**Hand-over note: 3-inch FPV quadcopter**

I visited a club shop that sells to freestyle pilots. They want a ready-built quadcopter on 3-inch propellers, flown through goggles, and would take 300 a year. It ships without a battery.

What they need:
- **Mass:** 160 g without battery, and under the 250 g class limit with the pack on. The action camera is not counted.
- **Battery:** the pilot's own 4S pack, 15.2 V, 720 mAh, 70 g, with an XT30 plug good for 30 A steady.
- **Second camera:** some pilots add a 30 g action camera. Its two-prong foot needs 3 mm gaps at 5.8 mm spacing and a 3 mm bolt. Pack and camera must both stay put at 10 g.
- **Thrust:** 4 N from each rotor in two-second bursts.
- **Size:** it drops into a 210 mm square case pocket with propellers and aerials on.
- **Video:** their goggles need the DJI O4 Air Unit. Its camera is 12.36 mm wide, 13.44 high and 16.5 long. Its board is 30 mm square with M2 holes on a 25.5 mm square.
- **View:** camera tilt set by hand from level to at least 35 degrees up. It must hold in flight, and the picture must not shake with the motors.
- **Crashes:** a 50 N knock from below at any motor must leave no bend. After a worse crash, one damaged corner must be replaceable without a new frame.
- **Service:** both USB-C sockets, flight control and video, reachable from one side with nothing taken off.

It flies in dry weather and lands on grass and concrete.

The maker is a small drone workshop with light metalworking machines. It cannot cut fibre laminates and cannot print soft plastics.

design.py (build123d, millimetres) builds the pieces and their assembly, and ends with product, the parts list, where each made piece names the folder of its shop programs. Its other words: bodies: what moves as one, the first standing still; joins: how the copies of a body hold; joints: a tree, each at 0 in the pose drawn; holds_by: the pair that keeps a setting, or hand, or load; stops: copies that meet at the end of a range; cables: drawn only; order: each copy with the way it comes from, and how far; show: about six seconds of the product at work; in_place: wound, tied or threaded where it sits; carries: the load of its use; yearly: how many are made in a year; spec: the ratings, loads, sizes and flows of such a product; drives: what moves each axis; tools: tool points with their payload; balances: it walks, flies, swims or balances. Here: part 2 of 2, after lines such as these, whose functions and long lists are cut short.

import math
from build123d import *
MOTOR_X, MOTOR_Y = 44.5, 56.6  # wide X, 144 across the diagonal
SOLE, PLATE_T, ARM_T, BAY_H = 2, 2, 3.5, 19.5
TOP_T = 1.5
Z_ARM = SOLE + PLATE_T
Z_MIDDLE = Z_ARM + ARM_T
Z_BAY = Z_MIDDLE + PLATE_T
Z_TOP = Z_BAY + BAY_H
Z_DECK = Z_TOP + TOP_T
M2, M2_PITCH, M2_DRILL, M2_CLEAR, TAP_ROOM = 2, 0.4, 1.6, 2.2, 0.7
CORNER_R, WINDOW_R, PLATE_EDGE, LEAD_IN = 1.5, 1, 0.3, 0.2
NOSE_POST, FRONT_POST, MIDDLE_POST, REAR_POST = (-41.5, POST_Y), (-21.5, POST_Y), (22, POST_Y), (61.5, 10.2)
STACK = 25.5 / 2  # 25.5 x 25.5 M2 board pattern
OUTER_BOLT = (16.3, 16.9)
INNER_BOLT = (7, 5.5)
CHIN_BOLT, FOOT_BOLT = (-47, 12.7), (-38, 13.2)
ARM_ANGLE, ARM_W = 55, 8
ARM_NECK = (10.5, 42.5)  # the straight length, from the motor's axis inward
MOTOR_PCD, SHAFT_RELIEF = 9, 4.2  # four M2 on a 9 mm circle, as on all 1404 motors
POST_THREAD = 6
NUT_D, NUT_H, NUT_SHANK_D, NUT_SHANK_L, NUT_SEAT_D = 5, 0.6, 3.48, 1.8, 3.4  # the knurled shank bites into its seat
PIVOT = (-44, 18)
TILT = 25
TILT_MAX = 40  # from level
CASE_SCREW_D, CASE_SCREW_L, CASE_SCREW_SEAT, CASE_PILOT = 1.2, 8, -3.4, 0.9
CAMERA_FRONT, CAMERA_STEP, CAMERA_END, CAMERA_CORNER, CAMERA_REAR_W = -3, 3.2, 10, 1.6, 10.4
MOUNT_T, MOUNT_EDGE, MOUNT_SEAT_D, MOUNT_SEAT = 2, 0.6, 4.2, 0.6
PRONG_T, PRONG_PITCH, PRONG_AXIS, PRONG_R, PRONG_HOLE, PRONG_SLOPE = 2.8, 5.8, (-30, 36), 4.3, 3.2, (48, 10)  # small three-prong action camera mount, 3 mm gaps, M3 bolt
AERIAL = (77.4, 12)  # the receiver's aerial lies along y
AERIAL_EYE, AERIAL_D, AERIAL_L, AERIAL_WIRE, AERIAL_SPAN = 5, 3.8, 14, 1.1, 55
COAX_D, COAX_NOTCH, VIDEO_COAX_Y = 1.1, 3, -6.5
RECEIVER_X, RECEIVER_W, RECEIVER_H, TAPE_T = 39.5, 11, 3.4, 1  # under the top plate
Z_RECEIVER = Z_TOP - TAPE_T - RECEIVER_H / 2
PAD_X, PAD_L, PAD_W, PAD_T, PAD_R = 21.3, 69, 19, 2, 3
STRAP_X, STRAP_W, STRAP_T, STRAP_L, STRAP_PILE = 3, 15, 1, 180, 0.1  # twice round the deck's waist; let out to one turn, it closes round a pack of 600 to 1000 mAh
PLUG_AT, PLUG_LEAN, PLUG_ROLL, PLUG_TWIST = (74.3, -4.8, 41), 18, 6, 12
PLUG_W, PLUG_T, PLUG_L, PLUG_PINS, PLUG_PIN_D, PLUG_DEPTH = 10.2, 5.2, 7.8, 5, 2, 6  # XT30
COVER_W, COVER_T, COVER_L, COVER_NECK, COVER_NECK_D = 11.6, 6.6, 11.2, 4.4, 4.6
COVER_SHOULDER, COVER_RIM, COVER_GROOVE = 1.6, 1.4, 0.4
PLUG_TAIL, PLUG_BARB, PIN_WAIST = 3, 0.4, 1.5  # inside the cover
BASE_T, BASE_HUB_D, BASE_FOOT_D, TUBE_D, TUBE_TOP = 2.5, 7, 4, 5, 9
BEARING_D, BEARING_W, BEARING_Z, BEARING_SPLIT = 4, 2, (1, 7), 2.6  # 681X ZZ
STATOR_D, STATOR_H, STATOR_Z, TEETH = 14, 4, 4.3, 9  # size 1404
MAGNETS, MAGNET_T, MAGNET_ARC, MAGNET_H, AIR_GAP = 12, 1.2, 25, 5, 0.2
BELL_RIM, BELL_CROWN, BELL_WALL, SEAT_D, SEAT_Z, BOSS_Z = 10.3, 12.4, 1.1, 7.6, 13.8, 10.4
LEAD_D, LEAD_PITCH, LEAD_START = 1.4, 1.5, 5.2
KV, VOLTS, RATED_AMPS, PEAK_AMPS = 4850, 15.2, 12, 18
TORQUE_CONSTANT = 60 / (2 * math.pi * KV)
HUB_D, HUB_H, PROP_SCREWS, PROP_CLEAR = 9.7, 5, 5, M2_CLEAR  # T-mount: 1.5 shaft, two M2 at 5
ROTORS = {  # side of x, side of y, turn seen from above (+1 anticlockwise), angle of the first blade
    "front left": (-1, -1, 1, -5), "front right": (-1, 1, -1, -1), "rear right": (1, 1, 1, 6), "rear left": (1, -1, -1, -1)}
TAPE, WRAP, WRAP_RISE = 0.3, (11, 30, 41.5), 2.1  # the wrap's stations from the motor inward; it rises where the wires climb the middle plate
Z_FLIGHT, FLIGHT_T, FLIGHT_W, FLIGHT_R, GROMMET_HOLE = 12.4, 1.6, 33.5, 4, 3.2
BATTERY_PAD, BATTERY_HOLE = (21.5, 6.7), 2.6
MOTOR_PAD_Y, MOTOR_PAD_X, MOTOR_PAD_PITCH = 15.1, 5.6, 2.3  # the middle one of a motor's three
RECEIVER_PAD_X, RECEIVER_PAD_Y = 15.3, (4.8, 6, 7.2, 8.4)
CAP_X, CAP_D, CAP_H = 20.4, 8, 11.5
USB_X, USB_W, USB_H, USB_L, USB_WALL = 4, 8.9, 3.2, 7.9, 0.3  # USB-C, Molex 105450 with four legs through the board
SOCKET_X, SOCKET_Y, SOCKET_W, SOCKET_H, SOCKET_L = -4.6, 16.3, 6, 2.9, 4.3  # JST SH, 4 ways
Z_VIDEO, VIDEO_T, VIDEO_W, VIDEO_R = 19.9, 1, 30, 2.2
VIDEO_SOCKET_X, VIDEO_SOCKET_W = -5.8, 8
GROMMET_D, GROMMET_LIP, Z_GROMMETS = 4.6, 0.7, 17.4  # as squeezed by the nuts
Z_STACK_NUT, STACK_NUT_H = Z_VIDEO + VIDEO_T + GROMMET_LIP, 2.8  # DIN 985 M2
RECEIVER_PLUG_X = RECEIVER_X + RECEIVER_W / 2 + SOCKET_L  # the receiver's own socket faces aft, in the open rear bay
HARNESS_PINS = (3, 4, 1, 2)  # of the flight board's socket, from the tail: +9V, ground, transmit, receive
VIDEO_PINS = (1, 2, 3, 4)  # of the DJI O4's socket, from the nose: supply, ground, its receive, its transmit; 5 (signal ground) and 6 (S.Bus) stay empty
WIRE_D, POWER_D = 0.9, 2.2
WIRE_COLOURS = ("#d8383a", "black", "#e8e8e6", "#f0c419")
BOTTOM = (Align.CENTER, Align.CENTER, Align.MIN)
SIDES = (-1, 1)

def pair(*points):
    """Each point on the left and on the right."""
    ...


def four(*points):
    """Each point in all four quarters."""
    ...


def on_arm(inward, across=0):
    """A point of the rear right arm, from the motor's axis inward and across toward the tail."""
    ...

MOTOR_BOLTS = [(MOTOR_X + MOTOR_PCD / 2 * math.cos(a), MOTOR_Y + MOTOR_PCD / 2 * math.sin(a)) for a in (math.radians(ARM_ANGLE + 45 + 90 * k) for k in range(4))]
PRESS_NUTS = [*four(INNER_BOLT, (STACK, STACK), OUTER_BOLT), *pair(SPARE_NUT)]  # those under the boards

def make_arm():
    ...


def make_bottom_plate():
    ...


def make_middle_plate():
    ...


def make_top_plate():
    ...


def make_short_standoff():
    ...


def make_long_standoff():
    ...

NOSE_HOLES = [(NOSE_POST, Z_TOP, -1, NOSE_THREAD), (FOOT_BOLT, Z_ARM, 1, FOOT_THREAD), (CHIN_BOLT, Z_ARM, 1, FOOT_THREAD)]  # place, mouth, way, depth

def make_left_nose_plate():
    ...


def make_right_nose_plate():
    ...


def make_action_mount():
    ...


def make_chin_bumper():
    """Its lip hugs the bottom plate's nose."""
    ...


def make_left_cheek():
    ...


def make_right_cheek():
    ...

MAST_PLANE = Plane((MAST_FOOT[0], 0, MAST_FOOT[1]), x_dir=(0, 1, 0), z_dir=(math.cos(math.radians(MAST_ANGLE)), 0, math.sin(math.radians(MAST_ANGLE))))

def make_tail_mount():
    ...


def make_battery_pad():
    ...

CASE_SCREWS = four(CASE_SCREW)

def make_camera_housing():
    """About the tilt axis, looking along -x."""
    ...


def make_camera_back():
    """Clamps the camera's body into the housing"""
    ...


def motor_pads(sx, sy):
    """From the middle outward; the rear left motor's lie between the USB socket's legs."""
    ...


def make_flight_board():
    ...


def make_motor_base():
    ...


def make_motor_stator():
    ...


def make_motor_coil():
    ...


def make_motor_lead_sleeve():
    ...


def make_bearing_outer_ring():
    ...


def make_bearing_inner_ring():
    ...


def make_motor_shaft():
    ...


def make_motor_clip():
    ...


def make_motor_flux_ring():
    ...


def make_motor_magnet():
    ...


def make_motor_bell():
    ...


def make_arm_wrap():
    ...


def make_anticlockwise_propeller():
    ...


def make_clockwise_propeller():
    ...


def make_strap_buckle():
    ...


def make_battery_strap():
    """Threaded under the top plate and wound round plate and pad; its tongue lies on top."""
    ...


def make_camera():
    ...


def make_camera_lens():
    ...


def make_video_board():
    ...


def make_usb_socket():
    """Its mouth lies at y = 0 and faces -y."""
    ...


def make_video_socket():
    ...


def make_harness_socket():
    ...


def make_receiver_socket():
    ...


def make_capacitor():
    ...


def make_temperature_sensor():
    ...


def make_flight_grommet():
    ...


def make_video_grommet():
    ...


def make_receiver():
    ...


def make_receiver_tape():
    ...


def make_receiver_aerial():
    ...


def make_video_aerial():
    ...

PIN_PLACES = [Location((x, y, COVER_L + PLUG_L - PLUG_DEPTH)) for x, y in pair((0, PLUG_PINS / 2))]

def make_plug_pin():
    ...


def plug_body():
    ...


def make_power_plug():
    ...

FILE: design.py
def make_plug_cover():
    with BuildPart() as cover:
        with BuildSketch(Plane.XY.offset(COVER_NECK)):
            RectangleRounded(COVER_T, COVER_W, COVER_SHOULDER + 0.2)
        extrude(amount=COVER_L - COVER_NECK)
        fillet(cover.edges().group_by(Axis.Z)[0], COVER_SHOULDER)
        chamfer(cover.edges().group_by(Axis.Z)[-1], 0.4)
        with BuildSketch(Plane.XY.offset(COVER_L - COVER_RIM)):  # groove behind the rim
            Rectangle(2 * COVER_T, 2 * COVER_W)
            RectangleRounded(COVER_T - COVER_GROOVE, COVER_W - COVER_GROOVE, COVER_SHOULDER, mode=Mode.SUBTRACT)
        extrude(amount=-COVER_GROOVE, mode=Mode.SUBTRACT)
        Box(COVER_NECK_D - 1.6, PLUG_PINS, COVER_NECK, align=BOTTOM)
        with Locations(*pair((0, PLUG_PINS / 2 - 0.2))):
            Cylinder(COVER_NECK_D / 2 - 0.1, COVER_NECK + 2, align=BOTTOM)
        add(plug_body(), mode=Mode.SUBTRACT)
        with Locations(*pair((0, PLUG_PINS / 2))):
            Hole(POWER_D / 2 + 0.05)
    return cover.part


# ---------------------------------------------------------------- Bought: fasteners
def socket_screw(head, length, key, top, depth):
    """head: the half section of the head, from the shank to its crown at the height top."""
    with BuildPart() as screw:
        with BuildSketch(Plane.XZ):
            with BuildLine():
                add(head)
                Polyline(head[-1] @ 1, (0, top), (0, -length), (M2 / 2 - 0.24, -length), (M2 / 2, 0.24 - length), head[0] @ 0)
            make_face()
        revolve(axis=Axis.Z)
        with BuildSketch(Plane.XY.offset(top)):
            RegularPolygon(key / 2, 6, major_radius=False)
        extrude(amount=-depth, mode=Mode.SUBTRACT)
    return screw.part


def path(*points):
    return [Edge.make_line(a, b) for a, b in zip(points, points[1:])]


def make_cap_screw(length):  # ISO 4762 M2
    return socket_screw(path((1, 0), (1.9, 0), (1.9, 1.8), (1.7, 2)), length, 1.5, 2, 1.1)


def make_button_screw(length):  # M2, with a flat crown
    return socket_screw([*path((1, 0), (1.8, 0), (1.8, 0.7)), Edge.make_three_point_arc((1.8, 0.7), (1.6, 1.2), (1.2, 1.4))], length, 1.5, 1.4, 1)


def make_countersunk_screw(length):  # ISO 10642 M2
    return socket_screw(path((1, -1.24), (2.24, 0)), length, 1.3, 0, 0.8)


def make_case_screw():
    with BuildPart() as screw:
        Cylinder(1, 0.6, align=BOTTOM)
        with Locations((0, 0, 0.6)):
            Box(1.3, 0.3, 0.7, mode=Mode.SUBTRACT)
            Box(0.3, 1.3, 0.7, mode=Mode.SUBTRACT)
        with Locations((0, 0, -CASE_SCREW_L)):
            Cylinder(CASE_SCREW_D / 2, CASE_SCREW_L, align=BOTTOM)
    return screw.part


def make_press_nut():
    with BuildPart() as nut:
        Cylinder(NUT_D / 2, NUT_H, align=BOTTOM)
        with Locations((0, 0, -NUT_SHANK_L)):
            Cylinder(NUT_SHANK_D / 2, NUT_SHANK_L, align=BOTTOM)
        chamfer(nut.edges().group_by(Axis.Z)[0], LEAD_IN)
        Hole(M2 / 2)
    return nut.part


def make_stack_nut():
    with BuildPart() as nut:
        with BuildSketch():
            RegularPolygon(2, 6, major_radius=False)
        extrude(amount=1.6)
        Cylinder(1.85, STACK_NUT_H, align=BOTTOM)
        fillet(nut.edges().group_by(Axis.Z)[-1], 0.4)
        Hole(M2 / 2)
    return nut.part


# ---------------------------------------------------------------- Places
def up(points, z):
    return [Location((x, y, z)) for x, y in points]


def down(points, z):
    return [Location((x, y, z), (180, 0, 0)) for x, y in points]


def arm_place(sx, sy):
    """One arm serves all four corners: two lie face up, two face down."""
    turn = {(1, 1): (0, 0, 0), (-1, -1): (0, 0, 180), (1, -1): (180, 0, 0), (-1, 1): (0, 180, 0)}[sx, sy]
    return Location((0, 0, Z_ARM if sx == sy else Z_MIDDLE), turn)


def heading(sx, sy):
    return math.degrees(math.atan2(sy * math.sin(math.radians(ARM_ANGLE)), sx * math.cos(math.radians(ARM_ANGLE))))


STATORS = [Location((sx * MOTOR_X, sy * MOTOR_Y, Z_MIDDLE), (0, 0, heading(sx, sy))) for sx, sy, *_ in ROTORS.values()]
BELLS = [Location((sx * MOTOR_X, sy * MOTOR_Y, Z_MIDDLE), (0, 0, angle)) for sx, sy, _, angle in ROTORS.values()]
CAMERA = Location((PIVOT[0], 0, PIVOT[1]), (0, TILT, 0))
PLUG = Location(PLUG_AT, (PLUG_ROLL, PLUG_LEAN, PLUG_TWIST))
Z_PADS = Z_FLIGHT + FLIGHT_T
DECK_SCREW, MOTOR_SCREW, ARM_SCREW, STACK_SCREW, CHIN_SCREW, PROP_SCREW = 6, 6, 8, 25, 8, 8  # lengths

if __name__ == "__main__":
    arm, base, stator, coil, sleeve = make_arm(), make_motor_base(), make_motor_stator(), make_motor_coil(), make_motor_lead_sleeve()
    outer, inner, shaft, clip = make_bearing_outer_ring(), make_bearing_inner_ring(), make_motor_shaft(), make_motor_clip()
    bell, flux_ring, magnet, wrap = make_motor_bell(), make_motor_flux_ring(), make_motor_magnet(), make_arm_wrap()
    anticlockwise, clockwise = make_anticlockwise_propeller(), make_clockwise_propeller()
    short_post, long_post, press_nut, stack_nut = make_short_standoff(), make_long_standoff(), make_press_nut(), make_stack_nut()
    button, short_cap, cap, long_cap = make_button_screw(DECK_SCREW), make_cap_screw(MOTOR_SCREW), make_cap_screw(ARM_SCREW), make_cap_screw(STACK_SCREW)
    prop_screw, chin_screw, case_screw = make_cap_screw(PROP_SCREW), make_countersunk_screw(CHIN_SCREW), make_case_screw()
    flight_grommet, video_grommet, usb, pin = make_flight_grommet(), make_video_grommet(), make_usb_socket(), make_plug_pin()
    assembly = Compound(children=[
        Location((0, 0, SOLE)) * make_bottom_plate(),  # Bottom plate-1
        *[arm_place(sx, sy) * arm for sx, sy, *_ in ROTORS.values()],  # Arm
        Location((0, 0, Z_MIDDLE)) * make_middle_plate(),  # Middle plate-1
        Location((0, 0, Z_TOP)) * make_top_plate(),  # Top plate-1
        *[place * press_nut for place in up(PRESS_NUTS, Z_BAY)],  # Press nut
        *[place * cap for place in down(four(INNER_BOLT, OUTER_BOLT), SOLE)],  # Arm screw
        *[place * long_cap for place in down(four((STACK, STACK)), SOLE)],  # Stack screw
        *[Location((x, y, Z_ARM), (0, 0, math.copysign(ARM_ANGLE, -y))) * long_post for x, y in pair(FRONT_POST)],  # Long standoff
        *[place * short_post for place in up(pair(MIDDLE_POST, REAR_POST), Z_BAY)],  # Short standoff
        *[place * button for place in down(pair(FRONT_POST), SOLE) + down(pair(MIDDLE_POST, REAR_POST), Z_MIDDLE)],  # Standoff screw
        *[place * button for place in up(pair(NOSE_POST, FRONT_POST), Z_DECK + MOUNT_T - MOUNT_SEAT) + up(pair(MIDDLE_POST, REAR_POST), Z_DECK)],  # Deck screw
        Location((0, 0, Z_DECK)) * make_action_mount(),  # Action camera mount-1
        Location((PAD_X, 0, Z_DECK)) * make_battery_pad(),  # Battery pad-1
        Location((STRAP_X, 0, 0)) * make_battery_strap(),  # Battery strap-1
        Location((STRAP_X, 0, 0)) * make_strap_buckle(),  # Strap buckle-1
        Location() * make_left_nose_plate(),  # Left nose plate-1
        Location() * make_right_nose_plate(),  # Right nose plate-1
        *[place * short_cap for place in down(pair(FOOT_BOLT), SOLE)],  # Foot screw
        Location() * make_chin_bumper(),  # Chin bumper-1
        *[place * chin_screw for place in down(pair(CHIN_BOLT), 0)],  # Chin screw
        Location() * make_left_cheek(),  # Left cheek-1
        Location() * make_right_cheek(),  # Right cheek-1
        CAMERA * make_camera_housing(),  # Camera housing-1
        CAMERA * make_camera_back(),  # Camera back-1
        CAMERA * make_camera(),  # Camera-1
        CAMERA * make_camera_lens(),  # Camera lens-1
        *[CAMERA * Location((CASE_SCREW_SEAT, y, z), (0, -90, 0)) * case_screw for y, z in CASE_SCREWS],  # Camera screw
        *[place * base for place in STATORS],  # Motor base
        *[place * stator for place in STATORS],  # Motor stator
        *[place * Rotation(0, 0, 360 / TEETH * k) * coil for place in STATORS for k in range(TEETH)],  # Motor coil
        *[place * sleeve for place in STATORS],  # Motor lead sleeve
        *[place * Location((0, 0, z)) * outer for place in STATORS for z in BEARING_Z],  # Motor bearing outer ring
        *[place * Location((0, 0, z)) * inner for place in BELLS for z in BEARING_Z],  # Motor bearing inner ring
        *[place * shaft for place in BELLS],  # Motor shaft
        *[place * clip for place in BELLS],  # Motor clip
        *[place * bell for place in BELLS],  # Motor bell
        *[place * flux_ring for place in BELLS],  # Motor flux ring
        *[place * Rotation(0, 0, 360 / MAGNETS * k) * magnet for place in BELLS for k in range(MAGNETS)],  # Motor magnet
        *[place * short_cap for sx, sy, *_ in ROTORS.values() for place in down([(sx * x, sy * y) for x, y in MOTOR_BOLTS], Z_ARM)],  # Motor screw
        *[place * Location((0, 0, SEAT_Z)) * anticlockwise for place in BELLS[0::2]],  # Anticlockwise propeller
        *[place * Location((0, 0, SEAT_Z)) * clockwise for place in BELLS[1::2]],  # Clockwise propeller
        *[place * Location((0, side * PROP_SCREWS / 2, SEAT_Z + HUB_H)) * prop_screw for place in BELLS for side in SIDES],  # Propeller screw
        *[place * Location((0, 0, -ARM_T)) * wrap for place in STATORS],  # Arm wrap
        Location((0, 0, Z_FLIGHT)) * make_flight_board(),  # Flight board-1
        Location((USB_X, -FLIGHT_W / 2, Z_PADS)) * usb,  # USB socket-1
        Location((SOCKET_X, SOCKET_Y, Z_PADS), (0, 0, 180)) * make_harness_socket(),  # Harness socket-1
        Location((CAP_X, 0, Z_PADS)) * make_capacitor(),  # Capacitor-1
        Location((0, 0, Z_PADS)) * make_temperature_sensor(),  # Temperature sensor-1
        *[place * flight_grommet for place in up(four((STACK, STACK)), Z_BAY + NUT_H)],  # Flight grommet
        *[place * video_grommet for place in up(four((STACK, STACK)), Z_GROMMETS)],  # Video grommet
        Location((0, 0, Z_VIDEO)) * make_video_board(),  # Video board-1
        Location((USB_X, -VIDEO_W / 2 - 0.5, Z_VIDEO + VIDEO_T)) * usb,  # Video USB socket-1
        Location((VIDEO_SOCKET_X, -VIDEO_W / 2, Z_VIDEO + VIDEO_T)) * make_video_socket(),  # Video socket-1
        *[place * stack_nut for place in up(four((STACK, STACK)), Z_STACK_NUT)],  # Stack nut
        Location((RECEIVER_X, 0, Z_TOP - TAPE_T)) * make_receiver_tape(),  # Receiver tape-1
        Location((RECEIVER_X, 0, Z_RECEIVER - RECEIVER_H / 2)) * make_receiver(),  # Receiver-1
        Location((RECEIVER_PLUG_X, 0, Z_RECEIVER - SOCKET_H / 2), (0, 0, 90)) * make_receiver_socket(),  # Receiver socket-1
        Location() * make_tail_mount(),  # Tail mount-1
        Location((AERIAL[0], 0, AERIAL[1]), (90, 0, 0)) * make_receiver_aerial(),  # Receiver aerial-1
        MAST_PLANE.location * make_video_aerial(),  # Video aerial-1
        PLUG * make_power_plug(),  # Power plug-1
        PLUG * make_plug_cover(),  # Power plug cover-1
        *[PLUG * place * pin for place in PIN_PLACES],  # Power plug pin
    ])


# ---------------------------------------------------------------- Wiring
def at(place, *point):
    return list((place * Location(point)).position)


def along(place, *way):
    return list((place * Location(way)).position - place.position)


def cable(d, colour, *through):
    return {"d": d, "finish": f"{colour} rubber", "through": [p if isinstance(p[0], str) else ["frame", list(p[0]), list(p[1])] for p in through]}


def motor_wire(sx, sy, k):
    """Flat along the arm under its wrap, over the middle plate's lobe, and onto a pad: above the board at two corners, below it at the other two."""
    across, low = (k - 1) * LEAD_PITCH, Z_MIDDLE + LEAD_D / 2 + 0.1
    c, s = math.cos(math.radians(ARM_ANGLE)), math.sin(math.radians(ARM_ANGLE))
    pad_z = Z_PADS + LEAD_D / 2 if sx == sy else Z_FLIGHT - LEAD_D / 2
    way = [((*on_arm(ARM_NECK[0], across), low), (-c, -s, 0)), ((*on_arm(WRAP[1], across), low), (-c, -s, 0)),
           ((*on_arm(WRAP[2], across), low + WRAP_RISE), (-c, -s, 0.25)),
           ((11.5 + 1.2 * k, 21 - 1.3 * k, 11.7 if sx != sy else 13.2), (-1, -0.15, 0 if sx != sy else 0.35)),
           ((motor_pads(sx, sy)[k], MOTOR_PAD_Y, pad_z), (-0.5, -1, 0))]
    return cable(LEAD_D, "black", *[((sx * x, sy * y, z), (sx * u, sy * v, w)) for (x, y, z), (u, v, w) in way])


def power_wire(side, colour):
    cup = COVER_L + PLUG_L - PLUG_DEPTH - 1.5 * PLUG_TAIL
    return cable(POWER_D, colour, *[(at(PLUG, 0, side * PLUG_PINS / 2, z), along(PLUG, 0, 0, -1)) for z in (cup, 0)], ((64.2, side * 1.3, Z_TOP + TOP_T / 2), (-1, 0.1, -0.85)),
                 ((55, side * 1.5, 20), (-1, 0, -0.9)), ((40, side * 5.5, 14.2), (-1, side * 0.25, 0)), ((BATTERY_PAD[0], side * BATTERY_PAD[1], Z_PADS + POWER_D / 2), (-1, 0, 0)))

def harness_wire(k, colour):
    """Out of the video socket, under the video board, and round into the flight board's socket on the right."""
    x, z, lane = VIDEO_SOCKET_X - 3.5 + VIDEO_PINS[k], Z_VIDEO + VIDEO_T + SOCKET_H / 2, (-9.6, -8.6, -0.6, 0.4)[k]
    end = SOCKET_X + 2.5 - HARNESS_PINS[k]
    return cable(WIRE_D, colour, ((x, -VIDEO_W / 2, z), (0, -1, 0)), ((x + 0.5, -18.3, 19.5), (0, 0, -1)), ((x, -15, 16.8), (0, 1, 0)),
                 ((lane, 8, 16.8), (0, 1, 0)), ((lane, SOCKET_Y, 16.4), (0, 1, 0)), (((lane + end) / 2, SOCKET_Y + abs(lane - end) / 2, 16), (end - lane, 0, 0)),
                 ((end, SOCKET_Y, Z_PADS + SOCKET_H / 2), (0, -1, 0)))


def receiver_wire(k, colour):
    """Aft past the receiver and back into its plug: the loop lets the top plate rise 25 mm before it is unplugged."""
    y, lane, end, turn = RECEIVER_PAD_Y[k], 7 + k, 1.5 - k, RECEIVER_PLUG_X + 2
    return cable(WIRE_D, colour, ((RECEIVER_PAD_X, y, Z_PADS), (0, 0, 1)), ((17.5, y, 19), (0.8, 0, 1)), ((30, lane, Z_RECEIVER), (1, 0, 0)), ((turn, lane, Z_RECEIVER), (1, 0, 0)),
                 ((turn + (lane - end) / 2, (lane + end) / 2, Z_RECEIVER), (0, -1, 0)), ((turn, end, Z_RECEIVER), (-1, 0, 0)), ((RECEIVER_PLUG_X, end, Z_RECEIVER), (-1, 0, 0)))


# Supply and signals
#   VBAT  4S pack, 15.2 V (17.4 V full), XT30 and a thin-walled 16 AWG pair to the flight board's battery pads, 220 uF and a suppressor across them:
#         4 A in cruise; the flight processor reads the shunts and eases all four throttles to hold 72 A for two seconds, and the plug's 30 A after that
#   +9V   step-down on the flight board, 1.2 A: gate drivers, and the video board (0.7 A) by the harness; the camera's coax carries its supply, return and signal
#   +5V   step-down on the flight board, 1.2 A: feeds +4V5 only
#   +4V5  from +5V or USB, each through its own diode, 0.25 A: receiver (0.1 A) by four wires and a keyed plug
#   +3V3  linear from +4V5, 0.15 A: flight processor, gyro, barometer, log memory and the four motor processors
#   Each motor: a three-phase bridge of 60 A transistors on the flight board, 12 A rated and 18 A peak, by its three 24 AWG leads; commutated on back-EMF and braked by the bridge
#   Stop: the radio's arming switch and the signal-loss cut turn off all bridges, the current limit never does; there is no fuse, and the plug isolates
#   Stall: each motor processor turns off its own bridge after half a second without back-EMF, until the pilot disarms
#   Heat: the thermistor, fed from +3V3 through 10 k, goes to an analogue input of the flight processor, which eases all four throttles above a set limit
CABLES = [
    *[motor_wire(sx, sy, k) for sx, sy, *_ in ROTORS.values() for k in range(3)],
    power_wire(-1, "#f04a28"), power_wire(1, "black"),
    *[harness_wire(k, colour) for k, colour in enumerate(WIRE_COLOURS)],
    *[receiver_wire(k, colour) for k, colour in enumerate(WIRE_COLOURS)],
    cable(1.6, "black", ["camera", at(CAMERA, CAMERA_END, 0, 0), along(CAMERA, 1, 0, 0)], ((-27, 4, 14), (1, 0.3, 0.5)), ((-20, 1.5, 21), (1, -0.3, 0.5)),
          ((-VIDEO_W / 2 + 1, 0, Z_VIDEO + VIDEO_T + 0.9), (1, 0, 0))),
    cable(COAX_D, "black", ((VIDEO_W / 2 - 0.8, VIDEO_COAX_Y, Z_VIDEO + VIDEO_T + 1.3), (1, 0, 0)), ((28, VIDEO_COAX_Y, 27), (1, 0, 0.1)), ((45, -7, 26.5), (1, 0, -0.2)),
          ((62, -4.2, 20.5), (1, 0.4, -0.2)), (at(MAST_PLANE.location, 0, 0, -2), list(MAST_PLANE.z_dir)), (list(MAST_PLANE.origin), list(MAST_PLANE.z_dir))),
    cable(COAX_D, "black", ((RECEIVER_X - RECEIVER_W / 2, 0, Z_RECEIVER), (-1, 0, 0)), ((27.5, 0, 20), (0, 0, -1)), ((36, 0, AERIAL[1]), (1, 0, 0)),
          ((AERIAL[0] - AERIAL_D / 2, 0, AERIAL[1]), (1, 0, 0))),
]


# ---------------------------------------------------------------- Product
def copies(name, count, first=1):
    return [f"{name}-{first + k}" for k in range(count)]


def thread(male, start, end, d=M2, pitch=M2_PITCH):
    return {"male": male, "d": d, "pitch": pitch, "from": list(start), "to": list(end)}


def made(folder, material, finish, **more):
    return {"folder": folder, "material": material, "finish": finish, **more}


def bought(name, material, finish, grams, **more):
    return {"bought": name, "material": material, "finish": finish, "grams": grams, **more}


def post_threads(length):
    return [thread(False, (0, 0, 0), (0, 0, POST_THREAD)), thread(False, (0, 0, length), (0, 0, length - POST_THREAD))]


def nose_threads(side):
    return [thread(False, (x, side * y, z), (x, side * y, z + way * depth)) for (x, y), z, way, depth in NOSE_HOLES]


def fixed_parts(k):
    return [f"Motor base-{k + 1}", f"Motor stator-{k + 1}", f"Motor lead sleeve-{k + 1}", *copies("Motor coil", TEETH, TEETH * k + 1), *copies("Motor bearing outer ring", 2, 2 * k + 1)]


def turning_parts(k):
    return [f"Motor bell-{k + 1}", f"Motor flux ring-{k + 1}", f"Motor shaft-{k + 1}", f"Motor clip-{k + 1}", *copies("Motor magnet", MAGNETS, MAGNETS * k + 1),
            *copies("Motor bearing inner ring", 2, 2 * k + 1)]


def put(names, way=(0, 0, 1), travel=30):
    return {"put": [names] if isinstance(names, str) else names, "from": list(way), "travel": travel}


FRAME_STOCK = "aluminium 7075-T6"
SOFT = "TPU"
ORANGE, BLACK = "#f28211 plastic", "#151517 plastic"
MOTOR = "brushless outrunner motor 1404, 4850 KV, 4S, 12 A, 18 A peak, shaft 1.5"
VIDEO = "digital video transmitter board DJI O4 Air Unit, 3.7 to 13.2 V, 6 W"
CAMERA_UNIT = "FPV camera module DJI O4, 4K, 117.6 degrees"
XT30 = "XT30 battery plug with cover, 30 A"
RECEIVER = "2.4 GHz ExpressLRS receiver in shrink sleeve with a JST SH socket, 5 V 0.1 A"
STRAP = f"hook-and-loop battery strap {STRAP_W} x {STRAP_L} with a steel buckle"
BUTTON = bought(f"button head socket screw M2 x {DECK_SCREW}", "stainless steel 304", "stainless steel", 0.19, threads=[thread(True, (0, 0, 0), (0, 0, -DECK_SCREW))])
PROPELLERS = ["Anticlockwise propeller-1", "Clockwise propeller-1", "Anticlockwise propeller-2", "Clockwise propeller-2"]
BELOW = (0, 0, -1)
FORWARD = along(CAMERA, -1, 0, 0)
BACKWARD = along(CAMERA, 1, 0, 0)


def spin(degrees, **more):
    return {**{name: turn * degrees for name, (_, _, turn, _) in ROTORS.items()}, **more}


product = {
    "name": "3-inch FPV quadcopter",
    "yearly": 300,
    "pieces": {
        "Bottom plate": made("bottom_plate", FRAME_STOCK, "black anodised"),
        "Middle plate": made("middle_plate", FRAME_STOCK, "black anodised"),
        "Top plate": made("top_plate", FRAME_STOCK, "black anodised"),
        "Arm": made("arm", FRAME_STOCK, "black anodised"),
        "Long standoff": made("long_standoff", "aluminium 6061-T6", "black anodised", threads=post_threads(Z_TOP - Z_ARM)),
        "Short standoff": made("short_standoff", "aluminium 6061-T6", "black anodised", threads=post_threads(BAY_H)),
        "Left nose plate": made("left_nose_plate", "aluminium 7075-T6", "black anodised", threads=nose_threads(-1)),
        "Right nose plate": made("right_nose_plate", "aluminium 7075-T6", "black anodised", threads=nose_threads(1)),
        "Action camera mount": made("action_mount", SOFT, ORANGE),
        "Chin bumper": made("chin_bumper", SOFT, ORANGE),
        "Left cheek": made("left_cheek", SOFT, ORANGE),
        "Right cheek": made("right_cheek", SOFT, ORANGE),
        "Tail mount": made("tail_mount", SOFT, ORANGE),
        "Camera housing": made("camera_housing", "PA12", "#242426 plastic"),
        "Camera back": made("camera_back", "PA12", "#242426 plastic"),
        "Battery pad": made("battery_pad", SOFT, "#8e8c93 plastic"),
        "Flight board": made("flight_board", "FR4", "white plastic"),
        "Motor base": bought(MOTOR, "aluminium 7075", "black anodised", 0.9, threads=[
            thread(False, (x, y, 0), (x, y, BASE_T)) for x, y in four((MOTOR_PCD / math.sqrt(8),) * 2)]),
        "Motor stator": bought(MOTOR, "electrical steel", "#27402f paint", 1.7),
        "Motor coil": bought(MOTOR, "copper", "copper", 0.2),
        "Motor lead sleeve": bought(MOTOR, "silicone", "black rubber", 0.1),
        "Motor bearing outer ring": bought(MOTOR, "bearing steel", "steel", 0.08),
        "Motor bearing inner ring": bought(MOTOR, "bearing steel", "steel", 0.04),
        "Motor shaft": bought(MOTOR, "stainless steel 420", "steel", 0.24),
        "Motor clip": bought(MOTOR, "spring steel", "blackened steel", 0.01),
        "Motor bell": bought(MOTOR, "aluminium 7075", "black anodised", 0.7, threads=[
            thread(False, (x, y, SEAT_Z), (x, y, BOSS_Z)) for x, y in pair((0, PROP_SCREWS / 2))]),
        "Motor flux ring": bought(MOTOR, "steel", "#7d7976 paint", 2.15),
        "Motor magnet": bought(MOTOR, "neodymium", "nickel", 0.15),
        "Anticlockwise propeller": bought("three-blade propeller 3 x 3 inch, T-mount, anticlockwise", "PC", "#0b0b0f plastic", 1.3),
        "Clockwise propeller": bought("three-blade propeller 3 x 3 inch, T-mount, clockwise", "PC", "#0b0b0f plastic", 1.3),
        "Battery strap": bought(STRAP, "nylon fabric", "#1d1d20 fabric", 2.2, flexible=True),
        "Strap buckle": bought(STRAP, "steel", "blackened steel", 0.4),
        "Arm wrap": bought("self-adhesive cloth tape, 30 wide", "fabric", "#1d1d20 fabric", 0.35),
        "Camera": bought(CAMERA_UNIT, "plastic", BLACK, 3),
        "Camera lens": bought(CAMERA_UNIT, "glass", "#1c2742 plastic", 0.1),
        "Video board": bought(VIDEO, "FR4", "#1b1b1d plastic", 4.2),
        "Video USB socket": bought(VIDEO, "stainless steel", "stainless steel", 0.7),
        "Video socket": bought(VIDEO, "PA6", BLACK, 0.2),
        "Video aerial": bought("5.8 GHz dipole aerial in a rubber sleeve, U.FL", "rubber", BLACK, 0.8),  # coax and brass inside the sleeve
        "Receiver": bought(RECEIVER, "FR4", BLACK, 0.7),
        "Receiver socket": bought(RECEIVER, "PA6", "#e9e4d2 plastic", 0.2),
        "Receiver tape": bought("double-sided foam tape, 1 thick", "foam", "dark grey foam", 0.05),
        "Receiver aerial": bought("2.4 GHz T dipole aerial with a rubber hub, U.FL", "rubber", BLACK, 1),  # its arms are insulated wire
        "USB socket": bought("USB-C board socket Molex 105450-0101", "stainless steel", "stainless steel", 0.7),
        "Harness socket": bought("JST SH board socket, 4 ways, with plug", "PA6", "#e9e4d2 plastic", 0.2),
        "Capacitor": bought("low-ESR electrolytic capacitor 220 uF 35 V, 8 x 11.5", "aluminium", "#c9c9cb plastic", 1.1),
        "Temperature sensor": bought("glass-coated NTC thermistor 10 k, size 0805", "glass", BLACK, 0.01),
        "Flight grommet": bought("silicone damping grommet M2 x 8", "silicone", "#b4b6bc rubber", 0.12),
        "Video grommet": bought("silicone damping grommet M2 x 4.5", "silicone", "#b4b6bc rubber", 0.07),
        "Power plug": bought(XT30, "PA6", "#222226 plastic", 0.5),
        "Power plug cover": bought(XT30, "PA6", "#c9cac8 plastic", 0.5),
        "Power plug pin": bought(XT30, "brass", "gold", 0.22),
        "Press nut": bought("knurled press nut M2 for 2 mm plate", "steel", "steel", 0.15, threads=[thread(False, (0, 0, NUT_H), (0, 0, -NUT_SHANK_L))]),
        "Stack nut": bought("nylon-insert lock nut DIN 985 M2", "steel", "blackened steel", 0.2, threads=[thread(False, (0, 0, 0), (0, 0, STACK_NUT_H))]),
        "Deck screw": BUTTON,
        "Standoff screw": BUTTON,
        "Arm screw": {"bought": f"ISO4762 M2x{ARM_SCREW}", "finish": "blackened steel"},
        "Stack screw": bought(f"socket cap screw M2 x {STACK_SCREW}, fully threaded, class 12.9", "steel", "blackened steel", 0.6, threads=[thread(True, (0, 0, 0), (0, 0, -STACK_SCREW))]),
        "Foot screw": {"bought": f"ISO4762 M2x{MOTOR_SCREW}", "finish": "blackened steel"},
        "Motor screw": {"bought": f"ISO4762 M2x{MOTOR_SCREW}", "finish": "blackened steel"},
        "Propeller screw": {"bought": f"ISO4762 M2x{PROP_SCREW}", "finish": "blackened steel"},
        "Chin screw": {"bought": f"ISO10642 M2x{CHIN_SCREW}", "finish": "stainless steel"},
        "Camera screw": bought(f"thread-forming screw {CASE_SCREW_D} x {CASE_SCREW_L}, cross recess", "steel", "blackened steel", 0.06, threads=[
            thread(True, (0, 0, 0), (0, 0, -CASE_SCREW_L), CASE_SCREW_D, -0.3)]),
    },
    "bodies": {
        "frame": ["Bottom plate-1"],
        "camera": ["Camera housing-1", "Camera back-1", "Camera-1", "Camera lens-1", *copies("Camera screw", 4)],
        **{f"{name} rotor": [*turning_parts(k), PROPELLERS[k], *copies("Propeller screw", 2, 2 * k + 1)] for k, name in enumerate(ROTORS)},
    },
    "joins": [
        *[[nut, "Middle plate-1", "press"] for nut in copies("Press nut", len(PRESS_NUTS))],
        *[[f"Arm wrap-{k}", f"Arm-{k}", "glue"] for k in range(1, 5)],
        *[[part, "Flight board-1", "solder"] for part in ("USB socket-1", "Harness socket-1", "Capacitor-1", "Temperature sensor-1")],
        *[[part, "Video board-1", "solder"] for part in ("Video USB socket-1", "Video socket-1")],
        ["Battery pad-1", "Top plate-1", "glue"],
        ["Receiver tape-1", "Top plate-1", "glue"],
        ["Receiver-1", "Receiver tape-1", "glue"],
        ["Battery strap-1", "Top plate-1", "tie"],
        *[[f"{hand} cheek-1", f"{hand} nose plate-1", "press"] for hand in ("Left", "Right")],
        *[["Tail mount-1", post, "press"] for post in copies("Short standoff", 2, 3)],
        ["Receiver aerial-1", "Tail mount-1", "press"],
        ["Video aerial-1", "Tail mount-1", "press"],
    ],
    "joints": [
        *[{"name": name, "type": "hinge", "on": "frame", "moves": f"{name} rotor", "at": [sx * MOTOR_X, sy * MOTOR_Y, Z_MIDDLE], "axis": [0, 0, 1]} for name, (sx, sy, *_) in ROTORS.items()],
        {"name": "tilt", "type": "hinge", "on": "frame", "moves": "camera", "at": [PIVOT[0], 0, PIVOT[1]], "axis": [0, 1, 0], "range": [-TILT, TILT_MAX - TILT],
         "holds_by": ["Left cheek-1", "Camera housing-1"]},  # the right cheek grips likewise: together about 0.15 N m
    ],
    "stops": [{"joint": "tilt", "at": end, "between": ["Camera housing-1", "Left cheek-1"]} for end in (-TILT, TILT_MAX - TILT)],
    # The speed is that without a propeller; with one, the peak torque turns a rotor at about 38,000 rpm, for 4 N of thrust
    "drives": [{"joint": name, "by": [f"Motor stator-{k + 1}", f"Motor flux ring-{k + 1}"], "rated": RATED_AMPS * TORQUE_CONSTANT, "peak": PEAK_AMPS * TORQUE_CONSTANT,
                "speed": KV * VOLTS * 6, "brake": False} for k, name in enumerate(ROTORS)],
    "tools": [{"on": "Battery pad-1", "at": [PAD_X - 12, 0, Z_DECK + PAD_T], "payload_kg": 0.07},  # the 720 mAh pack
              {"on": "Action camera mount-1", "at": [PRONG_AXIS[0], 0, PRONG_AXIS[1]], "payload_kg": 0.03}],
    "carries": [{"on": ["Battery pad-1"], "newtons": 7}],  # the pack at 10 g
    "balances": True,  # it flies
    "cables": CABLES,
    "order": [
        put("Bottom plate-1"),
        put(copies("Arm screw", 8), BELOW),  # they stand in the plate as pilots for the arms and the middle deck, and are run into their nuts after it
        put(copies("Stack screw", 4), BELOW),
        *[put(arm) for arm in copies("Arm", 4)],
        {"group": "middle deck", "steps": [put("Middle plate-1"), put(copies("Press nut", len(PRESS_NUTS))), put(copies("Short standoff", 4)), put(copies("Standoff screw", 4, 3), BELOW)]},
        put("@middle deck"),
        put(copies("Long standoff", 2)),
        put(copies("Standoff screw", 2), BELOW),
        # All leads are soldered and inspected on the bench, with both faces of the board free; the motors hang on theirs until the board is down
        {"group": "flight stack", "steps": [put("Flight board-1"), put(["USB socket-1", "Harness socket-1", "Capacitor-1", "Temperature sensor-1"]), put(copies("Flight grommet", 4))]},
        put("@flight stack"),
        *[put(fixed_parts(k) + turning_parts(k)) for k in range(4)],
        put(copies("Motor screw", 16), BELOW),
        {"put": copies("Arm wrap", 4), "in_place": "wound"},
        {"group": "video stack", "steps": [put(["Video board-1", "Video USB socket-1", "Video socket-1"]), put(copies("Video grommet", 4))]},
        put("@video stack"),
        put(copies("Stack nut", 4)),
        {"group": "nose", "steps": [
            put("Camera housing-1"), put(["Camera-1", "Camera lens-1"], BACKWARD), put("Camera back-1", BACKWARD), put(copies("Camera screw", 4), FORWARD),
            *[put(part, (0, side, 0)) for side, hand in zip(SIDES, ("Left", "Right")) for part in (f"{hand} cheek-1", f"{hand} nose plate-1")]]},  # the cheeks' grip keeps it in one piece
        put("@nose", travel=40),
        put(copies("Foot screw", 2), BELOW),
        put("Chin bumper-1", BELOW),
        put(copies("Chin screw", 2), BELOW),
        put("Tail mount-1"),
        put("Receiver aerial-1", (0, 1, 0), 60),
        put("Video aerial-1", MAST_PLANE.z_dir),
        put(["Power plug-1", "Power plug cover-1", *copies("Power plug pin", 2)]),
        {"group": "deck", "steps": [put("Top plate-1"), put("Receiver tape-1", BELOW), put(["Receiver-1", "Receiver socket-1"], BELOW)]},
        put("@deck", travel=8),  # the receiver and its aerial are plugged in first
        put(copies("Deck screw", 4, 5)),
        put("Action camera mount-1"),
        put(copies("Deck screw", 4)),
        put("Battery pad-1"),
        {"put": ["Battery strap-1", "Strap buckle-1"], "in_place": "wound"},
        put(PROPELLERS),
        put(copies("Propeller screw", 8)),
    ],
    "show": [
        {"move": {"tilt": -TILT}, "seconds": 0.7},
        {"move": {"tilt": TILT_MAX - TILT}, "seconds": 0.9},
        {"move": spin(360, tilt=0), "seconds": 1.2},
        {"move": spin(3600), "seconds": 3.2, "steady": True},
    ],
    "spec": {
        "grams": 160,
        "volts": VOLTS,
        "loads": [*[{"on": name, "newtons": 4, "way": [0, 0, 1]} for name in copies("Motor bell", 4)],  # 400 gf of thrust on each rotor
                  {"on": "Battery strap-1", "newtons": 7, "way": [0, 0, 1]},  # the pack at 10 g, away from the deck
                  {"on": "Arm-3", "newtons": 50, "way": [0, 0, 1], "at": [MOTOR_X, MOTOR_Y, Z_ARM]}],  # a knock under a motor
    },
}
